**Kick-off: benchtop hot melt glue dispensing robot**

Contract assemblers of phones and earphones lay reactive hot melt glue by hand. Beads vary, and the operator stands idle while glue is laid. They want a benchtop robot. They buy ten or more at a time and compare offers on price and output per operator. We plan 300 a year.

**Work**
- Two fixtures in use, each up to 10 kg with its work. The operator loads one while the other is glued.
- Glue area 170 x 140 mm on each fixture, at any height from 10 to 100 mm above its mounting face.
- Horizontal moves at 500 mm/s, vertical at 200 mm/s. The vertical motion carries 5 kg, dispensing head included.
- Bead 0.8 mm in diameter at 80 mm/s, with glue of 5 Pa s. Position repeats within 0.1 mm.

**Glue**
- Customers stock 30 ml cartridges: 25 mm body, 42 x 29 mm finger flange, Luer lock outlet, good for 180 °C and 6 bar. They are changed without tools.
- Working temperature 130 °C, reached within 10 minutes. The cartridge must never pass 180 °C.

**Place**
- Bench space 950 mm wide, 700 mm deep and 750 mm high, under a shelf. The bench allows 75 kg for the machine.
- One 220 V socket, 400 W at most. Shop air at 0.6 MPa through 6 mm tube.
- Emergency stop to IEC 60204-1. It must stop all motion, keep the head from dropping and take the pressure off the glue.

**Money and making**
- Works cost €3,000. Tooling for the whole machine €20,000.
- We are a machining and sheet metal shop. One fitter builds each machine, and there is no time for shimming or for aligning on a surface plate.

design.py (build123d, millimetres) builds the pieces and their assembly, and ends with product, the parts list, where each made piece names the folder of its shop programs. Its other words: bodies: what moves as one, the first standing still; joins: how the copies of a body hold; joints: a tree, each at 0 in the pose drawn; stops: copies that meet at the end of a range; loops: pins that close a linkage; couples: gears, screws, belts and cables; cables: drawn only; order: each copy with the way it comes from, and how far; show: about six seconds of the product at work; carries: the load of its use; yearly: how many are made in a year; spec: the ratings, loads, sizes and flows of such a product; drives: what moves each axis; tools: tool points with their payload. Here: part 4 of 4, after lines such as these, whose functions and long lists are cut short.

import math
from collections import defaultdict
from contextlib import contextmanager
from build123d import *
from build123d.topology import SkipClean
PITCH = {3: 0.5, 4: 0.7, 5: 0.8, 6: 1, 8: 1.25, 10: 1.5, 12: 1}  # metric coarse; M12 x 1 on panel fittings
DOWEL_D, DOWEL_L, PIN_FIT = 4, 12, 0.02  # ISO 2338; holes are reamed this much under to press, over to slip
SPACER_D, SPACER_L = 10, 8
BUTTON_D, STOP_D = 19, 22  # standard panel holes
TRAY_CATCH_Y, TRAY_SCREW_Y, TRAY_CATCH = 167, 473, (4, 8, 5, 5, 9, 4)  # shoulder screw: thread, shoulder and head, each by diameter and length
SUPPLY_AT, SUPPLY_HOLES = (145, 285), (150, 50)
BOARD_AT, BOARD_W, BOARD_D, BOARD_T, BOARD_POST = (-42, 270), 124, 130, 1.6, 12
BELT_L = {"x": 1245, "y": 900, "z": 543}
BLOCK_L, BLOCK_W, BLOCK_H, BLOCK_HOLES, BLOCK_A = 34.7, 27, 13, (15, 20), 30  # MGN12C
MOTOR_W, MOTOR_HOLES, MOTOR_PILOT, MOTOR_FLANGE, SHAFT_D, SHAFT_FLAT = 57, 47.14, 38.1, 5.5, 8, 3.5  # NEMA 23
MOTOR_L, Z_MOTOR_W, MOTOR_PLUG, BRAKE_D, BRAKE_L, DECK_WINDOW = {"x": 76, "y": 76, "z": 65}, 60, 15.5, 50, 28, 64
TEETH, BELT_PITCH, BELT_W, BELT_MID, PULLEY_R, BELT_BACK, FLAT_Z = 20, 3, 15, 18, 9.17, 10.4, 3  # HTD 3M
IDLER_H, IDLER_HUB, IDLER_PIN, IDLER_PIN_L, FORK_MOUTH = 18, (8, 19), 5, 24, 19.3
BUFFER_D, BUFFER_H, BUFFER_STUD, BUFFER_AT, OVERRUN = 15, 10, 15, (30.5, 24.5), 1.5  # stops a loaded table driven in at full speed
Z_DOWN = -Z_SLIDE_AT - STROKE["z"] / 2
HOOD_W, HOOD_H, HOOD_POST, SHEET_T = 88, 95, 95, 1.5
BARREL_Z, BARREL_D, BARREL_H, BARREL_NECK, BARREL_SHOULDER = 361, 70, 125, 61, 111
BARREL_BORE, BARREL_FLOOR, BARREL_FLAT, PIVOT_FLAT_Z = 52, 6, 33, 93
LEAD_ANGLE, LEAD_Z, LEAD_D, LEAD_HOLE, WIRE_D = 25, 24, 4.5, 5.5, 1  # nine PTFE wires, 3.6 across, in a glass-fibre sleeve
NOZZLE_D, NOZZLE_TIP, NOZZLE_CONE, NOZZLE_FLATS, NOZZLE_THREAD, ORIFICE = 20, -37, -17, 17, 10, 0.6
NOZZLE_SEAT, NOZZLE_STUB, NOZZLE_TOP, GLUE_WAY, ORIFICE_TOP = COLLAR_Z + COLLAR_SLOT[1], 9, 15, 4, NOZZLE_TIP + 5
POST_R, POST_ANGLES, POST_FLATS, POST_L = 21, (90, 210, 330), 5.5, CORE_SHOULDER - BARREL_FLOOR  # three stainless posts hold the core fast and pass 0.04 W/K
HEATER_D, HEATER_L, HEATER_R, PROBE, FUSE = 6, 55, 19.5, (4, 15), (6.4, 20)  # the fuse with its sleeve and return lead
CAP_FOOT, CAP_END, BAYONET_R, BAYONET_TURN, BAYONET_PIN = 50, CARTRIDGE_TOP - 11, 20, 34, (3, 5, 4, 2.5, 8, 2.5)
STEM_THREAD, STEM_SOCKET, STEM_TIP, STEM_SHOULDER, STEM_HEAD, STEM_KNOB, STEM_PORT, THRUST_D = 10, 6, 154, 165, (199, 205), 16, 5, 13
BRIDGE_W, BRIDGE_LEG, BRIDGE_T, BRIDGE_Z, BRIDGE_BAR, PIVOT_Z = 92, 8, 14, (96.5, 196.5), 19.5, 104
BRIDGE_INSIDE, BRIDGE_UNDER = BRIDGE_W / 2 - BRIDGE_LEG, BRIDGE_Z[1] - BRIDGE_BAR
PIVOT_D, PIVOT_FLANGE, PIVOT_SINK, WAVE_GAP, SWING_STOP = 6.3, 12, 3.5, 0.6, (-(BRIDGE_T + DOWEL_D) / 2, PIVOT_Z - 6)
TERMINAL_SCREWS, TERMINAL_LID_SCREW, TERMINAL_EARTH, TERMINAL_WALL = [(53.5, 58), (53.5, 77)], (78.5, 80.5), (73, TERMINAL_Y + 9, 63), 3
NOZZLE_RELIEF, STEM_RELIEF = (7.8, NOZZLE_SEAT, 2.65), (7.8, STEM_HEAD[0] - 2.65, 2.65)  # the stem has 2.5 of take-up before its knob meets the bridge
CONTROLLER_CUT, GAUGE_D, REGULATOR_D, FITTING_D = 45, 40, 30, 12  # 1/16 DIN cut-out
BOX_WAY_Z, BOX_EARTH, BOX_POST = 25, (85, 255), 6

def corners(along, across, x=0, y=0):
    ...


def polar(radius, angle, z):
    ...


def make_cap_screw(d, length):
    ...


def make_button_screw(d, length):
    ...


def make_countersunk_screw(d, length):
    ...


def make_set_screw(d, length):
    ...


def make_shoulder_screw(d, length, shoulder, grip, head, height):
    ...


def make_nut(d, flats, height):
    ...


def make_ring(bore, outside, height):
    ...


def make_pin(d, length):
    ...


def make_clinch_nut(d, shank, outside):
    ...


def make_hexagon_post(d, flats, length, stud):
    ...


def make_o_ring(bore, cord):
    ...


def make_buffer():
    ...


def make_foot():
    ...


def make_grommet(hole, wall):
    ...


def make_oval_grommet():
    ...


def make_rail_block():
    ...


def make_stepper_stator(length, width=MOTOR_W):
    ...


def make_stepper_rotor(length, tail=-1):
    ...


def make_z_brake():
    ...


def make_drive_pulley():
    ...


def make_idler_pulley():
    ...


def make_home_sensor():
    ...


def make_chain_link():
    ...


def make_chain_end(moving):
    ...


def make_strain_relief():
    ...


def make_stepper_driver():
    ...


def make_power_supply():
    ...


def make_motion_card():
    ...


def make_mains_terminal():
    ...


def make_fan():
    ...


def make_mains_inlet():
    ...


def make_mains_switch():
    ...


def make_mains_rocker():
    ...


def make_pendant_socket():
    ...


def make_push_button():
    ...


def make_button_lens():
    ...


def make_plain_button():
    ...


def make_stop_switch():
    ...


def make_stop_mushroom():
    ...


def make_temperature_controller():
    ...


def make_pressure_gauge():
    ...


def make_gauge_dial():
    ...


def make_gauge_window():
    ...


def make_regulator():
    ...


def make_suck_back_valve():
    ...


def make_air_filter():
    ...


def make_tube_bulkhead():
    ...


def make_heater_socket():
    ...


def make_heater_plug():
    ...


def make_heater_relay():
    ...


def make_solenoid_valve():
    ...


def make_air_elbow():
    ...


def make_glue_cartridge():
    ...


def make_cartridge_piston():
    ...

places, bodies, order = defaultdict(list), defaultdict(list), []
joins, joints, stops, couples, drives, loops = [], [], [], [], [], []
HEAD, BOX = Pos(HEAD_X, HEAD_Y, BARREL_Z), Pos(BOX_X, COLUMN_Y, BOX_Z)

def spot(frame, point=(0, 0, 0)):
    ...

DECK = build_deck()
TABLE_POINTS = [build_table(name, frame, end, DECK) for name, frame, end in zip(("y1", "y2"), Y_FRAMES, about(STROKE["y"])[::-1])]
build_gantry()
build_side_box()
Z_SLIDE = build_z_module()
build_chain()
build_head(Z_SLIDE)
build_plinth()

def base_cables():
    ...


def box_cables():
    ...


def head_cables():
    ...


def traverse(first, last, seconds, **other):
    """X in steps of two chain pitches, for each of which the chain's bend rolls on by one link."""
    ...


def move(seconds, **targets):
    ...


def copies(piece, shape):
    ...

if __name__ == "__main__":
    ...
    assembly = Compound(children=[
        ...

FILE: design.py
        *copies("Z motor stator", make_stepper_stator(MOTOR_L["z"], Z_MOTOR_W)),  # Z motor stator
        *copies("Z motor rotor", make_stepper_rotor(MOTOR_L["z"], 25)),  # Z motor rotor
        *copies("Z brake", make_z_brake()),  # Z brake
        *copies("Rail block", make_rail_block()),  # Rail block
        *copies("Drive pulley", make_drive_pulley()),  # Drive pulley
        *copies("Idler pulley", make_idler_pulley()),  # Idler pulley
        *copies("Home sensor", make_home_sensor()),  # Home sensor
        *copies("Chain link", make_chain_link()),  # Chain link
        *copies("Foot", make_foot()),  # Foot
        *copies("Grommet 22x4", make_grommet(22, 4)),  # Grommet 22x4
        *copies("Grommet 18x4", make_grommet(18, 4)),  # Grommet 18x4
        *copies("Grommet 18x6", make_grommet(18, 6)),  # Grommet 18x6
        *copies("Grommet 14x4", make_grommet(14, 4)),  # Grommet 14x4
        *copies("Grommet 14x6", make_grommet(14, 6)),  # Grommet 14x6
        *copies("Terminal grommet", make_grommet(LEAD_HOLE, TERMINAL_WALL)),  # Terminal grommet
        *copies("Barrel grommet", make_grommet(LEAD_HOLE, (BARREL_D - BARREL_BORE) / 2)),  # Barrel grommet
        *copies("Oval grommet", make_oval_grommet()),  # Oval grommet
        *copies("Chain strain relief", make_strain_relief()),  # Chain strain relief
        *copies("Stepper driver", make_stepper_driver()),  # Stepper driver
        *copies("Power supply", make_power_supply()),  # Power supply
        *copies("Motion card", make_motion_card()),  # Motion card
        *copies("Mains terminal", make_mains_terminal()),  # Mains terminal
        *copies("Mains inlet", make_mains_inlet()),  # Mains inlet
        *copies("Fan", make_fan()),  # Fan
        *copies("Mains switch", make_mains_switch()),  # Mains switch
        *copies("Pendant socket", make_pendant_socket()),  # Pendant socket
        *copies("Temperature controller", make_temperature_controller()),  # Temperature controller
        *copies("Pressure gauge", make_pressure_gauge()),  # Pressure gauge
        *copies("Gauge dial", make_gauge_dial()),  # Gauge dial
        *copies("Regulator", make_regulator()),  # Regulator
        *copies("Suck back valve", make_suck_back_valve()),  # Suck back valve
        *copies("Air filter", make_air_filter()),  # Air filter
        *copies("Tube bulkhead", make_tube_bulkhead()),  # Tube bulkhead
        *copies("Air elbow", make_air_elbow()),  # Air elbow
        *copies("Solenoid valve", make_solenoid_valve()),  # Solenoid valve
        *copies("Heater relay", make_heater_relay()),  # Heater relay
        *copies("Heater socket", make_heater_socket()),  # Heater socket
        *copies("Heater plug", make_heater_plug()),  # Heater plug
        *copies("Heater outlet", make_heater_socket()),  # Heater outlet
        *copies("Outlet plug", make_heater_plug()),  # Outlet plug
        *copies("Lead stop", make_ring(LEAD_D - 0.3, 8, 3)),  # Lead stop
        *copies("Glue cartridge", make_glue_cartridge()),  # Glue cartridge
        *copies("Cartridge piston", make_cartridge_piston()),  # Cartridge piston
        *copies("Chain fixed end", make_chain_end(False)),  # Chain fixed end
        *copies("Chain moving end", make_chain_end(True)),  # Chain moving end
        *copies("Mains switch rocker", make_mains_rocker()),  # Mains switch rocker
        *copies("Start button", make_push_button()),  # Start button
        *copies("Start button lens", make_button_lens()),  # Start button lens
        *copies("Push button", make_plain_button()),  # Push button
        *copies("Emergency stop switch", make_stop_switch()),  # Emergency stop switch
        *copies("Emergency stop button", make_stop_mushroom()),  # Emergency stop button
        *copies("Gauge window", make_gauge_window()),  # Gauge window
        *copies("Cartridge heater", make_pin(HEATER_D, HEATER_L)),  # Cartridge heater
        *copies("Temperature sensor", make_pin(*PROBE)),  # Temperature sensor
        *copies("Thermal fuse", make_pin(*FUSE)),  # Thermal fuse
        *copies("Idler pin", make_pin(IDLER_PIN, IDLER_PIN_L)),  # Idler pin
        *copies("Idler hub", make_ring(IDLER_PIN + 0.01, *IDLER_HUB)),  # Idler hub
        *copies("Wave washer", make_ring(6.4, PIVOT_FLANGE, WAVE_GAP)),  # Wave washer
        *copies("Buffer", make_buffer()),  # Buffer
        *copies("Spacer sleeve", make_ring(5.3, SPACER_D, SPACER_L)),  # Spacer sleeve

        *copies("Cap O-ring", make_o_ring(19, 2)),  # Cap O-ring
        *copies("Stem O-ring", make_o_ring(4, 1)),  # Stem O-ring
        *copies("Earth stud", make_pin(4, 12)),  # Earth stud
        *copies("Earth lug", make_ring(4.3, 14, 1)),  # Earth lug
        *copies("Small earth lug", make_ring(3.2, 8, 1)),  # Small earth lug
        *copies("Cover post", make_hexagon_post(4, 7, HOOD_POST, 6)),  # Cover post
        *copies("Socket post", make_hexagon_post(3, 4.8, 5, 7)),  # Socket post
        *copies("Button nut", make_nut(BUTTON_D, 22, 3)),  # Button nut
        *copies("Stop nut", make_ring(STOP_D, 28, 5)),  # Stop nut
        *copies("Panel nut", make_nut(FITTING_D, 15, 3)),  # Panel nut
        *copies("Regulator nut", make_ring(REGULATOR_D, 38, 6)),  # Regulator nut
        *copies("Gauge nut", make_ring(GAUGE_D, 46, 4)),  # Gauge nut
        *copies("Dowel 4x12", make_pin(DOWEL_D, DOWEL_L)),  # Dowel 4x12
        *copies("Dowel 4x16", make_pin(DOWEL_D, 16)),  # Dowel 4x16
        *copies("Nut M3", make_nut(3, 5.5, 2.4)),  # Nut M3
        *copies("Nut M4", make_nut(4, 7, 3.2)),  # Nut M4
        *copies("Nut M8", make_nut(8, 13, 6.8)),  # Nut M8
        *copies("Clinch nut M3", make_clinch_nut(3, 4.2, 6.3)),  # Clinch nut M3
        *copies("Clinch nut M4", make_clinch_nut(4, 5.4, 7.9)),  # Clinch nut M4
        *copies("Standoff M3x6", make_ring(3, 4.2, BOX_POST)),  # Standoff M3x6
        *copies("Standoff M3x12", make_ring(3, 4.2, BOARD_POST)),  # Standoff M3x12
        *copies("Button screw M3x6", make_button_screw(3, 6)),  # Button screw M3x6
        *copies("Button screw M3x10", make_button_screw(3, 10)),  # Button screw M3x10
        *copies("Button screw M4x6", make_button_screw(4, 6)),  # Button screw M4x6
        *copies("Button screw M4x8", make_button_screw(4, 8)),  # Button screw M4x8
        *copies("Button screw M4x16", make_button_screw(4, 16)),  # Button screw M4x16
        *copies("Cap screw M3x8", make_cap_screw(3, 8)),  # Cap screw M3x8
        *copies("Cap screw M3x16", make_cap_screw(3, 16)),  # Cap screw M3x16
        *copies("Cap screw M4x10", make_cap_screw(4, 10)),  # Cap screw M4x10
        *copies("Cap screw M4x16", make_cap_screw(4, 16)),  # Cap screw M4x16
        *copies("Cap screw M4x20", make_cap_screw(4, 20)),  # Cap screw M4x20
        *copies("Cap screw M4x25", make_cap_screw(4, 25)),  # Cap screw M4x25
        *copies("Cap screw M5x12", make_cap_screw(5, 12)),  # Cap screw M5x12
        *copies("Cap screw M5x16", make_cap_screw(5, 16)),  # Cap screw M5x16
        *copies("Cap screw M6x20", make_cap_screw(6, 20)),  # Cap screw M6x20
        *copies("Countersunk screw M3x10", make_countersunk_screw(3, 10)),  # Countersunk screw M3x10
        *copies("Countersunk screw M3x16", make_countersunk_screw(3, 16)),  # Countersunk screw M3x16
        *copies("Countersunk screw M4x16", make_countersunk_screw(4, 16)),  # Countersunk screw M4x16
        *copies("Countersunk screw M5x16", make_countersunk_screw(5, 16)),  # Countersunk screw M5x16
        *copies("Set screw M4x6", make_set_screw(4, 6)),  # Set screw M4x6
        *copies("Set screw M4x4", make_set_screw(4, 4)),  # Set screw M4x4
        *copies("Tray catch", make_shoulder_screw(*TRAY_CATCH)),  # Tray catch
        *copies("Bayonet screw", make_shoulder_screw(*BAYONET_PIN)),  # Bayonet screw
        *copies("Core post", make_hexagon_post(3, POST_FLATS, POST_L, 6)),  # Core post
    ])


def made(name, material, finish, *threads):
    return {name: {"folder": name.lower().replace(" ", "_"), "material": material, "finish": finish, **({"threads": list(threads)} if threads else {})}}


def bought(what, material, finish, grams=None, *threads):
    return {"bought": what, "material": material, "finish": finish, **({"grams": grams} if grams else {}), **({"threads": list(threads)} if threads else {})}


def thread(male, d, start, end, pitch=None, at=(0, 0)):
    return {"male": male, "d": d, "pitch": pitch or PITCH[d], "from": [*at, start], "to": [*at, end]}


PROFILE, PLATE, ALU_SHEET, STEEL = "aluminium 6063-T6", "aluminium 6061-T6", "aluminium 5052-H32", "steel DC01"
GREY, SILVER, GOLD, BROWN = "#dcdcd9 paint", "aluminium", "gold", "#c9937a plastic"
GUIDE = "MGN12 profile rail with two MGN12C blocks"
STEPPER = "NEMA 23 hybrid stepper motor 57 x 76, 1.8 deg, 2 N m, 4 A"
Z_STEPPER = "hybrid stepper motor 60 x 65 with NEMA 23 flange, 1.8 deg, 2.1 N m, 4 A, with power-off brake 2 N m 24 V 5 W"
IDLER = "toothed idler pulley HTD 3M, 20 teeth, 15 wide, with two sealed ball bearings on a hub of bore 5"
CHAIN = "drag chain 16 x 20, 23 mm links, with end brackets and strain relief"
START = "19 mm push button switch with green LED ring 24 V"
STOP = "22 mm emergency stop button, latching, normally closed"
ROCKER = "KCD4 two-pole lit rocker switch 250 V 16 A"
GAUGE = "panel pressure gauge 40 mm, 0 to 1 MPa"
CARTRIDGE = "30 ml PUR hot melt cartridge for 180 C, with piston, finger flange and Luer lock outlet"
# Set screws, jack screws, pivot screws and all screws of the four slides go in with medium thread lock.
STANDARDS = {"Cap screw": "ISO4762", "Button screw": "ISO7380", "Countersunk screw": "ISO10642", "Set screw": "ISO4026", "Hexagon screw": "ISO4017", "Nut": "ISO4032", "Dowel": "ISO2338", "Clinch nut": "CLINCH", "Standoff": "STANDOFF"}

product = {
    "name": "Benchtop hot melt glue dispensing robot with two tables",
    "yearly": 300,
    "pieces": {
        **made("Deck", PLATE, GREY),
        **made("Left side rail", PROFILE, GREY),
        **made("Right side rail", PROFILE, GREY),
        **made("Fascia", PROFILE, GREY),
        **made("Left fascia cap", ALU_SHEET, GREY),
        **made("Right fascia cap", ALU_SHEET, GREY),
        **made("Fascia bracket", PROFILE, SILVER),
        **made("Plinth", STEEL, GREY),
        **made("Rear panel", STEEL, GREY),
        **made("Electrics tray", "mild steel S235", "zinc steel"),
        **made("Tray runner", PROFILE, SILVER),
        **made("Power board", "FR4", "green plastic"),
        **made("Left column", PROFILE, GREY),
        **made("Right column", PROFILE, GREY),
        **made("Column cap", ALU_SHEET, GREY),
        **made("Beam", PROFILE, GREY),
        **made("Motor hatch", ALU_SHEET, GREY),
        **made("X cover", PROFILE, GREY),
        **made("Table saddle", PLATE, SILVER),
        **made("Gantry saddle", PLATE, SILVER),
        **made("Belt holder", PLATE, SILVER),
        **made("Belt pad", "stainless steel 304", "stainless steel"),
        **made("Idler fork", PLATE, SILVER),
        **made("Tension anchor", PLATE, SILVER),
        **made("End stop", PLATE, SILVER),
        **made("Home flag", STEEL, "zinc steel"),
        **made("Y body", PROFILE, SILVER),
        **made("Y cover", PROFILE, GREY),
        **made("Y end plate", ALU_SHEET, SILVER),
        **made("Fixture plate", PLATE, SILVER),
        **made("Carriage plate", PLATE, SILVER),
        **made("Z body", PROFILE, GREY),
        **made("Z top plate", PLATE, GREY),
        **made("Z bottom plate", PLATE, GREY),
        **made("Z cover", PROFILE, GREY),
        **made("Z motor cover", ALU_SHEET, GREY),
        **made("Chain bracket", STEEL, GREY),
        **made("Head plate", PLATE, SILVER),
        **made("Insulating plate", "phenolic laminate", BROWN),
        **made("Barrel", PLATE, GOLD),
        **made("Nozzle collar", "PTFE", "white plastic"),
        **made("Core ring", "PTFE", "white plastic"),
        **made("Air cap", PLATE, GOLD),
        **made("Terminal housing", PLATE, GOLD),
        **made("Terminal lid", ALU_SHEET, GOLD),
        **made("Side box", STEEL, GREY),
        **made("Side box lid", STEEL, GREY),
        **made("Heater core", PLATE, GOLD, thread(False, NOZZLE_THREAD, NOZZLE_SEAT, NOZZLE_STUB)),
        **made("Nozzle", "stainless steel 303", "stainless steel", thread(True, NOZZLE_THREAD, sum(NOZZLE_RELIEF[1:]), NOZZLE_STUB)),
        **made("Clamp stem", "stainless steel 303", "stainless steel", thread(True, STEM_THREAD, STEM_SHOULDER, STEM_RELIEF[1]), thread(False, STEM_PORT, *STEM_HEAD)),
        **made("Thrust ring", "brass C360", "nickel"),
        **made("Pivot bush", "stainless steel 303", "stainless steel"),
        **made("Bridge", "phenolic laminate", BROWN, thread(False, STEM_THREAD, BRIDGE_UNDER, BRIDGE_Z[1])),
        **{name: {"bought": f"{STANDARDS[kind]} {size}", "finish": "stainless steel"} for name in places for kind, _, size in [name.rpartition(" ")] if kind in STANDARDS},
        "Idler pin": {"bought": "ISO2338 5x24"},
        "Earth stud": {"bought": "STUD M4x12"},
        "Cap O-ring": {"bought": "ORING 19x2", "material": "rubber FKM"},
        "Stem O-ring": {"bought": "ORING 4x1", "material": "rubber FKM"},
        "Wave washer": bought("wave spring washer 6.4 x 12 x 0.25, 1.5 free, 50 N/mm", "stainless spring steel 301", "stainless steel"),
        "Tray catch": bought("shoulder screw 5 x 5, M4", "stainless steel 304", "stainless steel", None, thread(True, TRAY_CATCH[0], 0, -TRAY_CATCH[1])),
        "Bayonet screw": bought("shoulder screw 4 x 2.5, M3", "stainless steel 304", "stainless steel", None, thread(True, BAYONET_PIN[0], 0, -BAYONET_PIN[1])),
        "Core post": bought("hexagon spacer M3 x 30, male and female", "stainless steel 304", "stainless steel", None, thread(True, 3, 0, -6), thread(False, 3, POST_L, POST_L - 10)),
        "Small earth lug": bought("earth ring terminal M3", "copper", "nickel"),
        "Lead stop": bought("cable clamp ring, crimped on a 4.5 mm lead as its strain relief", "stainless steel 304", "stainless steel"),
        "Earth lug": bought("earth ring terminal M4", "copper", "tin"),
        "Spacer sleeve": bought("spacer sleeve 5.3 x 10 x 8", "stainless steel 304", "stainless steel"),
        "Cover post": bought("hexagon spacer M4 x 95, male and female", "steel", "zinc steel", None, thread(True, 4, 0, -6), thread(False, 4, HOOD_POST, HOOD_POST - 10)),
        "Socket post": bought("D-sub jack post M3", "brass", "nickel", None, thread(True, 3, 0, -7)),
        "Button nut": bought("panel nut M19 x 1", "brass", "nickel", None, thread(False, BUTTON_D, 0, 3, 1)),
        "Stop nut": bought("panel ring nut M22 x 1", "PA6", "black plastic", None, thread(False, STOP_D, 0, 5, 1)),
        "Panel nut": bought("panel nut M12 x 1", "brass", "nickel", None, thread(False, FITTING_D, 0, 3)),
        "Regulator nut": bought("panel ring nut M30 x 1.5", "acetal (POM)", "#d9647f plastic", None, thread(False, REGULATOR_D, 0, 6, 1.5)),
        "Gauge nut": bought("panel ring nut M40 x 1", "brass", "nickel", None, thread(False, GAUGE_D, 0, 4, 1)),
        "Foot": bought("rubber machine foot 40 x 22 with steel stud M8", "rubber NR", "black rubber", 45, thread(True, 8, 0, 12)),
        **{name: bought(f"cable {name.lower()}, hole by wall", "rubber EPDM", "black rubber") for name in places if name.startswith("Grommet")},
        "Terminal grommet": bought("cable grommet 5.5x3, hole by wall", "silicone", "grey plastic"),
        "Barrel grommet": bought("cable grommet 5.5x9, hole by wall", "silicone", "grey plastic"),
        "Oval grommet": bought("oval cable grommet 12 x 38", "rubber EPDM", "black rubber"),
        "Buffer": bought("polyurethane stop buffer 15 x 10, 80 Shore A, with steel stud M4 x 15", "TPU", "black rubber", 5, thread(True, 4, 0, -BUFFER_STUD)),
        "X rail": bought(GUIDE, "steel", "steel", 390),
        "Y rail": bought(GUIDE, "steel", "steel", 262),
        "Z rail": bought(GUIDE, "steel", "steel", 133),
        "Rail block": bought(GUIDE, "steel", "steel", 34, *[thread(False, 3, BLOCK_H, BLOCK_H - 4, at=p) for p in corners(*BLOCK_HOLES)]),
        "Motor stator": bought(STEPPER, "steel", "black paint", 700),
        "Motor rotor": bought(STEPPER, "steel", "steel", 360),
        "Z motor stator": bought(Z_STEPPER, "steel", "black paint", 720),
        "Z motor rotor": bought(Z_STEPPER, "steel", "steel", 340),
        "Z brake": bought(Z_STEPPER, "steel", "zinc steel", 310),
        "Drive pulley": bought("toothed pulley HTD 3M, 20 teeth, 15 wide, D bore 8", "aluminium", "aluminium", None,
                               *[{"male": False, "d": 4, "pitch": PITCH[4], "from": polar(SHAFT_FLAT, a, BELT_MID), "to": polar(9, a, BELT_MID)} for a in (0, 90)]),
        "Idler pulley": bought(IDLER, "aluminium", "aluminium"),
        "Idler hub": bought(IDLER, "steel", "steel"),
        **{f"{axis.upper()} belt": bought(f"open-ended toothed belt HTD 3M, 3 mm pitch, 15 mm wide, {length} long, steel cord", "TPU", "black rubber") for axis, length in BELT_L.items()},
        "Home sensor": bought("slotted photoelectric home switch 24 V NPN", "PBT-GF30", "black plastic"),
        "Chain link": bought(CHAIN, "PA6-GF30", "#2a2b2d plastic"),
        "Chain fixed end": bought(CHAIN, "PA6-GF30", "#2a2b2d plastic"),
        "Chain moving end": bought(CHAIN, "PA6-GF30", "#2a2b2d plastic"),
        "Chain strain relief": bought(CHAIN, "TPE", "black rubber"),
        "Stepper driver": bought("DM556 microstep driver 24 V, 4 A rms, 5.6 A peak", "aluminium", "black paint", 280),
        "Power supply": bought("enclosed power supply 220 V to 24 V 350 W", "aluminium", "aluminium", 780, *[thread(False, 4, 0, 5, at=p) for p in corners(*SUPPLY_HOLES)]),
        "Motion card": bought("four-axis dispensing motion controller 24 V 5 W, RS232, with stop input", "ABS", "dark grey plastic", 320),
        "Mains terminal": bought("covered terminal block 250 V 16 A", "PA6 V0", "grey plastic", 45),
        "Mains inlet": bought("IEC C14 mains inlet 250 V with 5 A fuse and filter", "PA6 V0", "black plastic", 60),
        "Fan": bought("fan 60 x 15, 24 V 2 W", "PBT-GF30", "black plastic", 35),
        "Mains switch": bought(ROCKER, "PA6 V0", "black plastic"),
        "Mains switch rocker": bought(ROCKER, "PC", "#f0453c plastic"),
        "Pendant socket": bought("D-sub socket, nine pins, RS232", "steel", "nickel", 8),
        "Start button": bought(START, "stainless steel 304", "stainless steel", 22, thread(True, BUTTON_D, 0, -18, 1)),
        "Start button lens": bought(START, "PC", "#2fe0b0 plastic"),
        "Push button": bought("19 mm push button switch 24 V", "stainless steel 304", "stainless steel", 22, thread(True, BUTTON_D, 0, -18, 1)),
        "Emergency stop switch": bought(STOP, "PA6", "#d8d4cc plastic", 25, thread(True, STOP_D, 0, -14, 1)),
        "Emergency stop button": bought(STOP, "PC", "#e0484e plastic"),
        "Temperature controller": bought("PID temperature controller (thermostat) 48 x 48, 220 V, Pt100 input", "PC V0", "#55565a plastic", 130),
        "Pressure gauge": bought(GAUGE, "steel", "chrome", 60, thread(True, GAUGE_D, 0, -18, 1)),
        "Gauge dial": bought(GAUGE, "aluminium", "white paint"),
        "Gauge window": bought(GAUGE, "PC", "clear"),
        "Regulator": bought("panel air regulator 0.05 to 0.7 MPa with push-in ports", "aluminium", "#4a4b4e plastic", 160, thread(True, REGULATOR_D, -SHEET_T, 8, 1.5)),
        "Suck back valve": bought("panel needle valve with vacuum ejector", "brass", "nickel", 45, thread(True, FITTING_D, -SHEET_T, 7)),
        "Air filter": bought("bulkhead air filter 5 um with 6 mm push-in inlet", "aluminium", "aluminium", 30, thread(True, FITTING_D, -SHEET_T, 10)),
        "Tube bulkhead": bought("bulkhead push-in union for 4 mm tube", "brass", "nickel", None, thread(True, FITTING_D, 0, -14)),
        "Air elbow": bought("swivel push-in elbow M5 for 4 mm tube, with sealing washer", "PBT-GF30", "grey plastic", None, thread(True, STEM_PORT, 0, -4)),
        "Solenoid valve": bought("3/2 solenoid air valve 24 V 3 W, normally vented", "aluminium", "aluminium", 95),
        "Heater relay": bought("solid-state relay 60 V DC 10 A", "PBT-GF30 V0", "black plastic", 85),
        **{name: bought(f"GX12 keyed panel socket, five {contacts} contacts, 5 A", "zinc", "nickel", 7, thread(True, FITTING_D, 0, -8), thread(True, FITTING_D, 2, 9))
           for name, contacts in (("Heater outlet", "female"), ("Heater socket", "male"))},
        **{name: bought(f"GX12 keyed plug with cord grip, five {contacts} contacts, 5 A", "zinc", "nickel", 12, thread(False, FITTING_D, 3, 9)) for name, contacts in (("Outlet plug", "male"), ("Heater plug", "female"))},
        "Cartridge heater": bought("cartridge heater 6 x 55, 24 V 50 W, with twin lead", "stainless steel 304", "stainless steel"),
        "Temperature sensor": bought("Pt100 temperature sensor probe 4 x 15, with twin lead", "stainless steel 304", "stainless steel"),
        "Thermal fuse": bought("thermal fuse 167 C 10 A, sleeved, with twin lead", "steel", "nickel"),
        "Glue cartridge": bought(CARTRIDGE, "heat-stabilised PA66", "white plastic"),
        "Cartridge piston": bought(CARTRIDGE, "PTFE", "white plastic"),
    },
    "bodies": dict(bodies),
    "joins": joins,
    "joints": joints,  # the last but one chain hinge also bends backward, for the play of all the links
    "loops": loops,
    "stops": stops,
    "couples": couples,
    "drives": drives,  # rated: the torque left at full speed, peak: the holding torque, each over the pulley's pitch radius of 9.55
    "tools": [{"on": "Nozzle-1", "at": spot(HEAD, (0, 0, NOZZLE_TIP)), "payload_kg": 5},
              *[{"on": f"Fixture plate-{k + 1}", "at": point, "payload_kg": 10} for k, point in enumerate(TABLE_POINTS)]],
    "carries": [{"on": ["Fixture plate-1"], "newtons": 100}, {"on": ["Fixture plate-2"], "newtons": 100}],
    # Rails
    #   220 V AC, 2 A: fused inlet, terminal block, rocker, terminal block; from there to the supply and, up the left column, to the temperature controller. No mains reaches chain or head.
    #   Earth: inlet to the tray's stud and on to deck, plinth and rear panel; in the mains cable to the box's stud; in the heater lead to terminal housing and core, and by the core posts to the barrel.
    #   24 V, 14.6 A (13.6 drawn at most): supply to the power board, which feeds the motion card, the fan and, through a 6.3 A fuse, the heaters.
    #   24 V switched, 9 A: the board's soft-start switch and stop relay, in series, feed the four drivers. The mushroom drops the brake, the valve and the motion card's stop input at once;
    #   the card ramps its axes down in 0.1 s, and a timer on the board, which the card can't hold up, drops switch and relay after 0.15 s. A sag to 22.6 V drops them all at once.
    #   The reset button picks them up. In a sag, capacitors keep the Z driver holding for the 50 ms that the brake may take.
    # Loads and inputs
    #   Y1, Y2 motors (4 A): their drivers, by the black cables in the base. X motor (4 A): its driver, up the left column.
    #   Z motor (4 A), Z brake (0.2 A, the board's brake output), Z home sensor: up the right column, through beam and chain.
    #   Fan (2 W), mushroom, reset button: their plugs on the board, each by two single cores.
    #   Drivers: power from the board (red), step and direction from the motion card (grey).
    #   Motion card: 24 V, 0 V and the stop signal from the board's card plug, by one three-core lead (grey).
    #   Home sensors, start buttons, purge button, pendant socket: inputs of the motion card (grey).
    #   Solenoid valve (0.13 A): the board's valve output, up the left column (blue).
    #   Heaters (2 x 50 W, 4.2 A; 130 C in 8 minutes) behind the thermal fuse: the board's heater plug, up the left column (red), heater relay, grey five-core lead through the chain.
    #   Pt100: two cores of that lead, to the temperature controller. The supply side of each of its couplings is female.
    #   Motor and sensor leads are drawn in from the motor's end, ferrules first, and take their plug-in terminals in the base.
    # Air: filter, regulator with gauge, solenoid valve, bulkhead, white tube through the chain, elbow, stem, cap. The regulator also feeds the suck-back ejector on the valve's vent.
    # Glue: about 50 mm3 a second at 4 bar and 5 Pa s, a bead of 0.8 at 100 mm a second.
    "cables": base_cables() + box_cables() + head_cables(),
    "order": order,
    "show": (traverse(0, 1, 0.5, y1=(0, -170)) + move(0.9, z=Z_DOWN) + traverse(1, 3, 0.4) + move(0.35, y1=-260) + traverse(3, 1, 0.4) + move(0.35, y1=-170) + move(0.25, z=-90)
             + traverse(1, 7, 0.7, y1=(-170, -300), y2=(0, 40)) + move(0.25, z=Z_DOWN) + traverse(7, 9, 0.4) + move(0.35, y2=130) + traverse(9, 7, 0.4) + move(0.35, y2=40)
             + move(0.9, z=0) + traverse(7, 0, 0.8, y1=(-300, 0), y2=(40, 0))),
    "spec": {
        "grams": 65000,
        "volts": 220,
        "watts": 400,
        "hot": {"Cartridge heater-1": 150, "Cartridge heater-2": 150},
        "loads": [{"in": "Glue cartridge-1", "bar": 6}],
        "flows": [{"of": "air", "bar": 6, "in": spot(HEAD, (-12, 0, STEM_HEAD[1] + 12)), "out": spot(HEAD, (0, 0, 105)), "bore": 2}],
    },
}
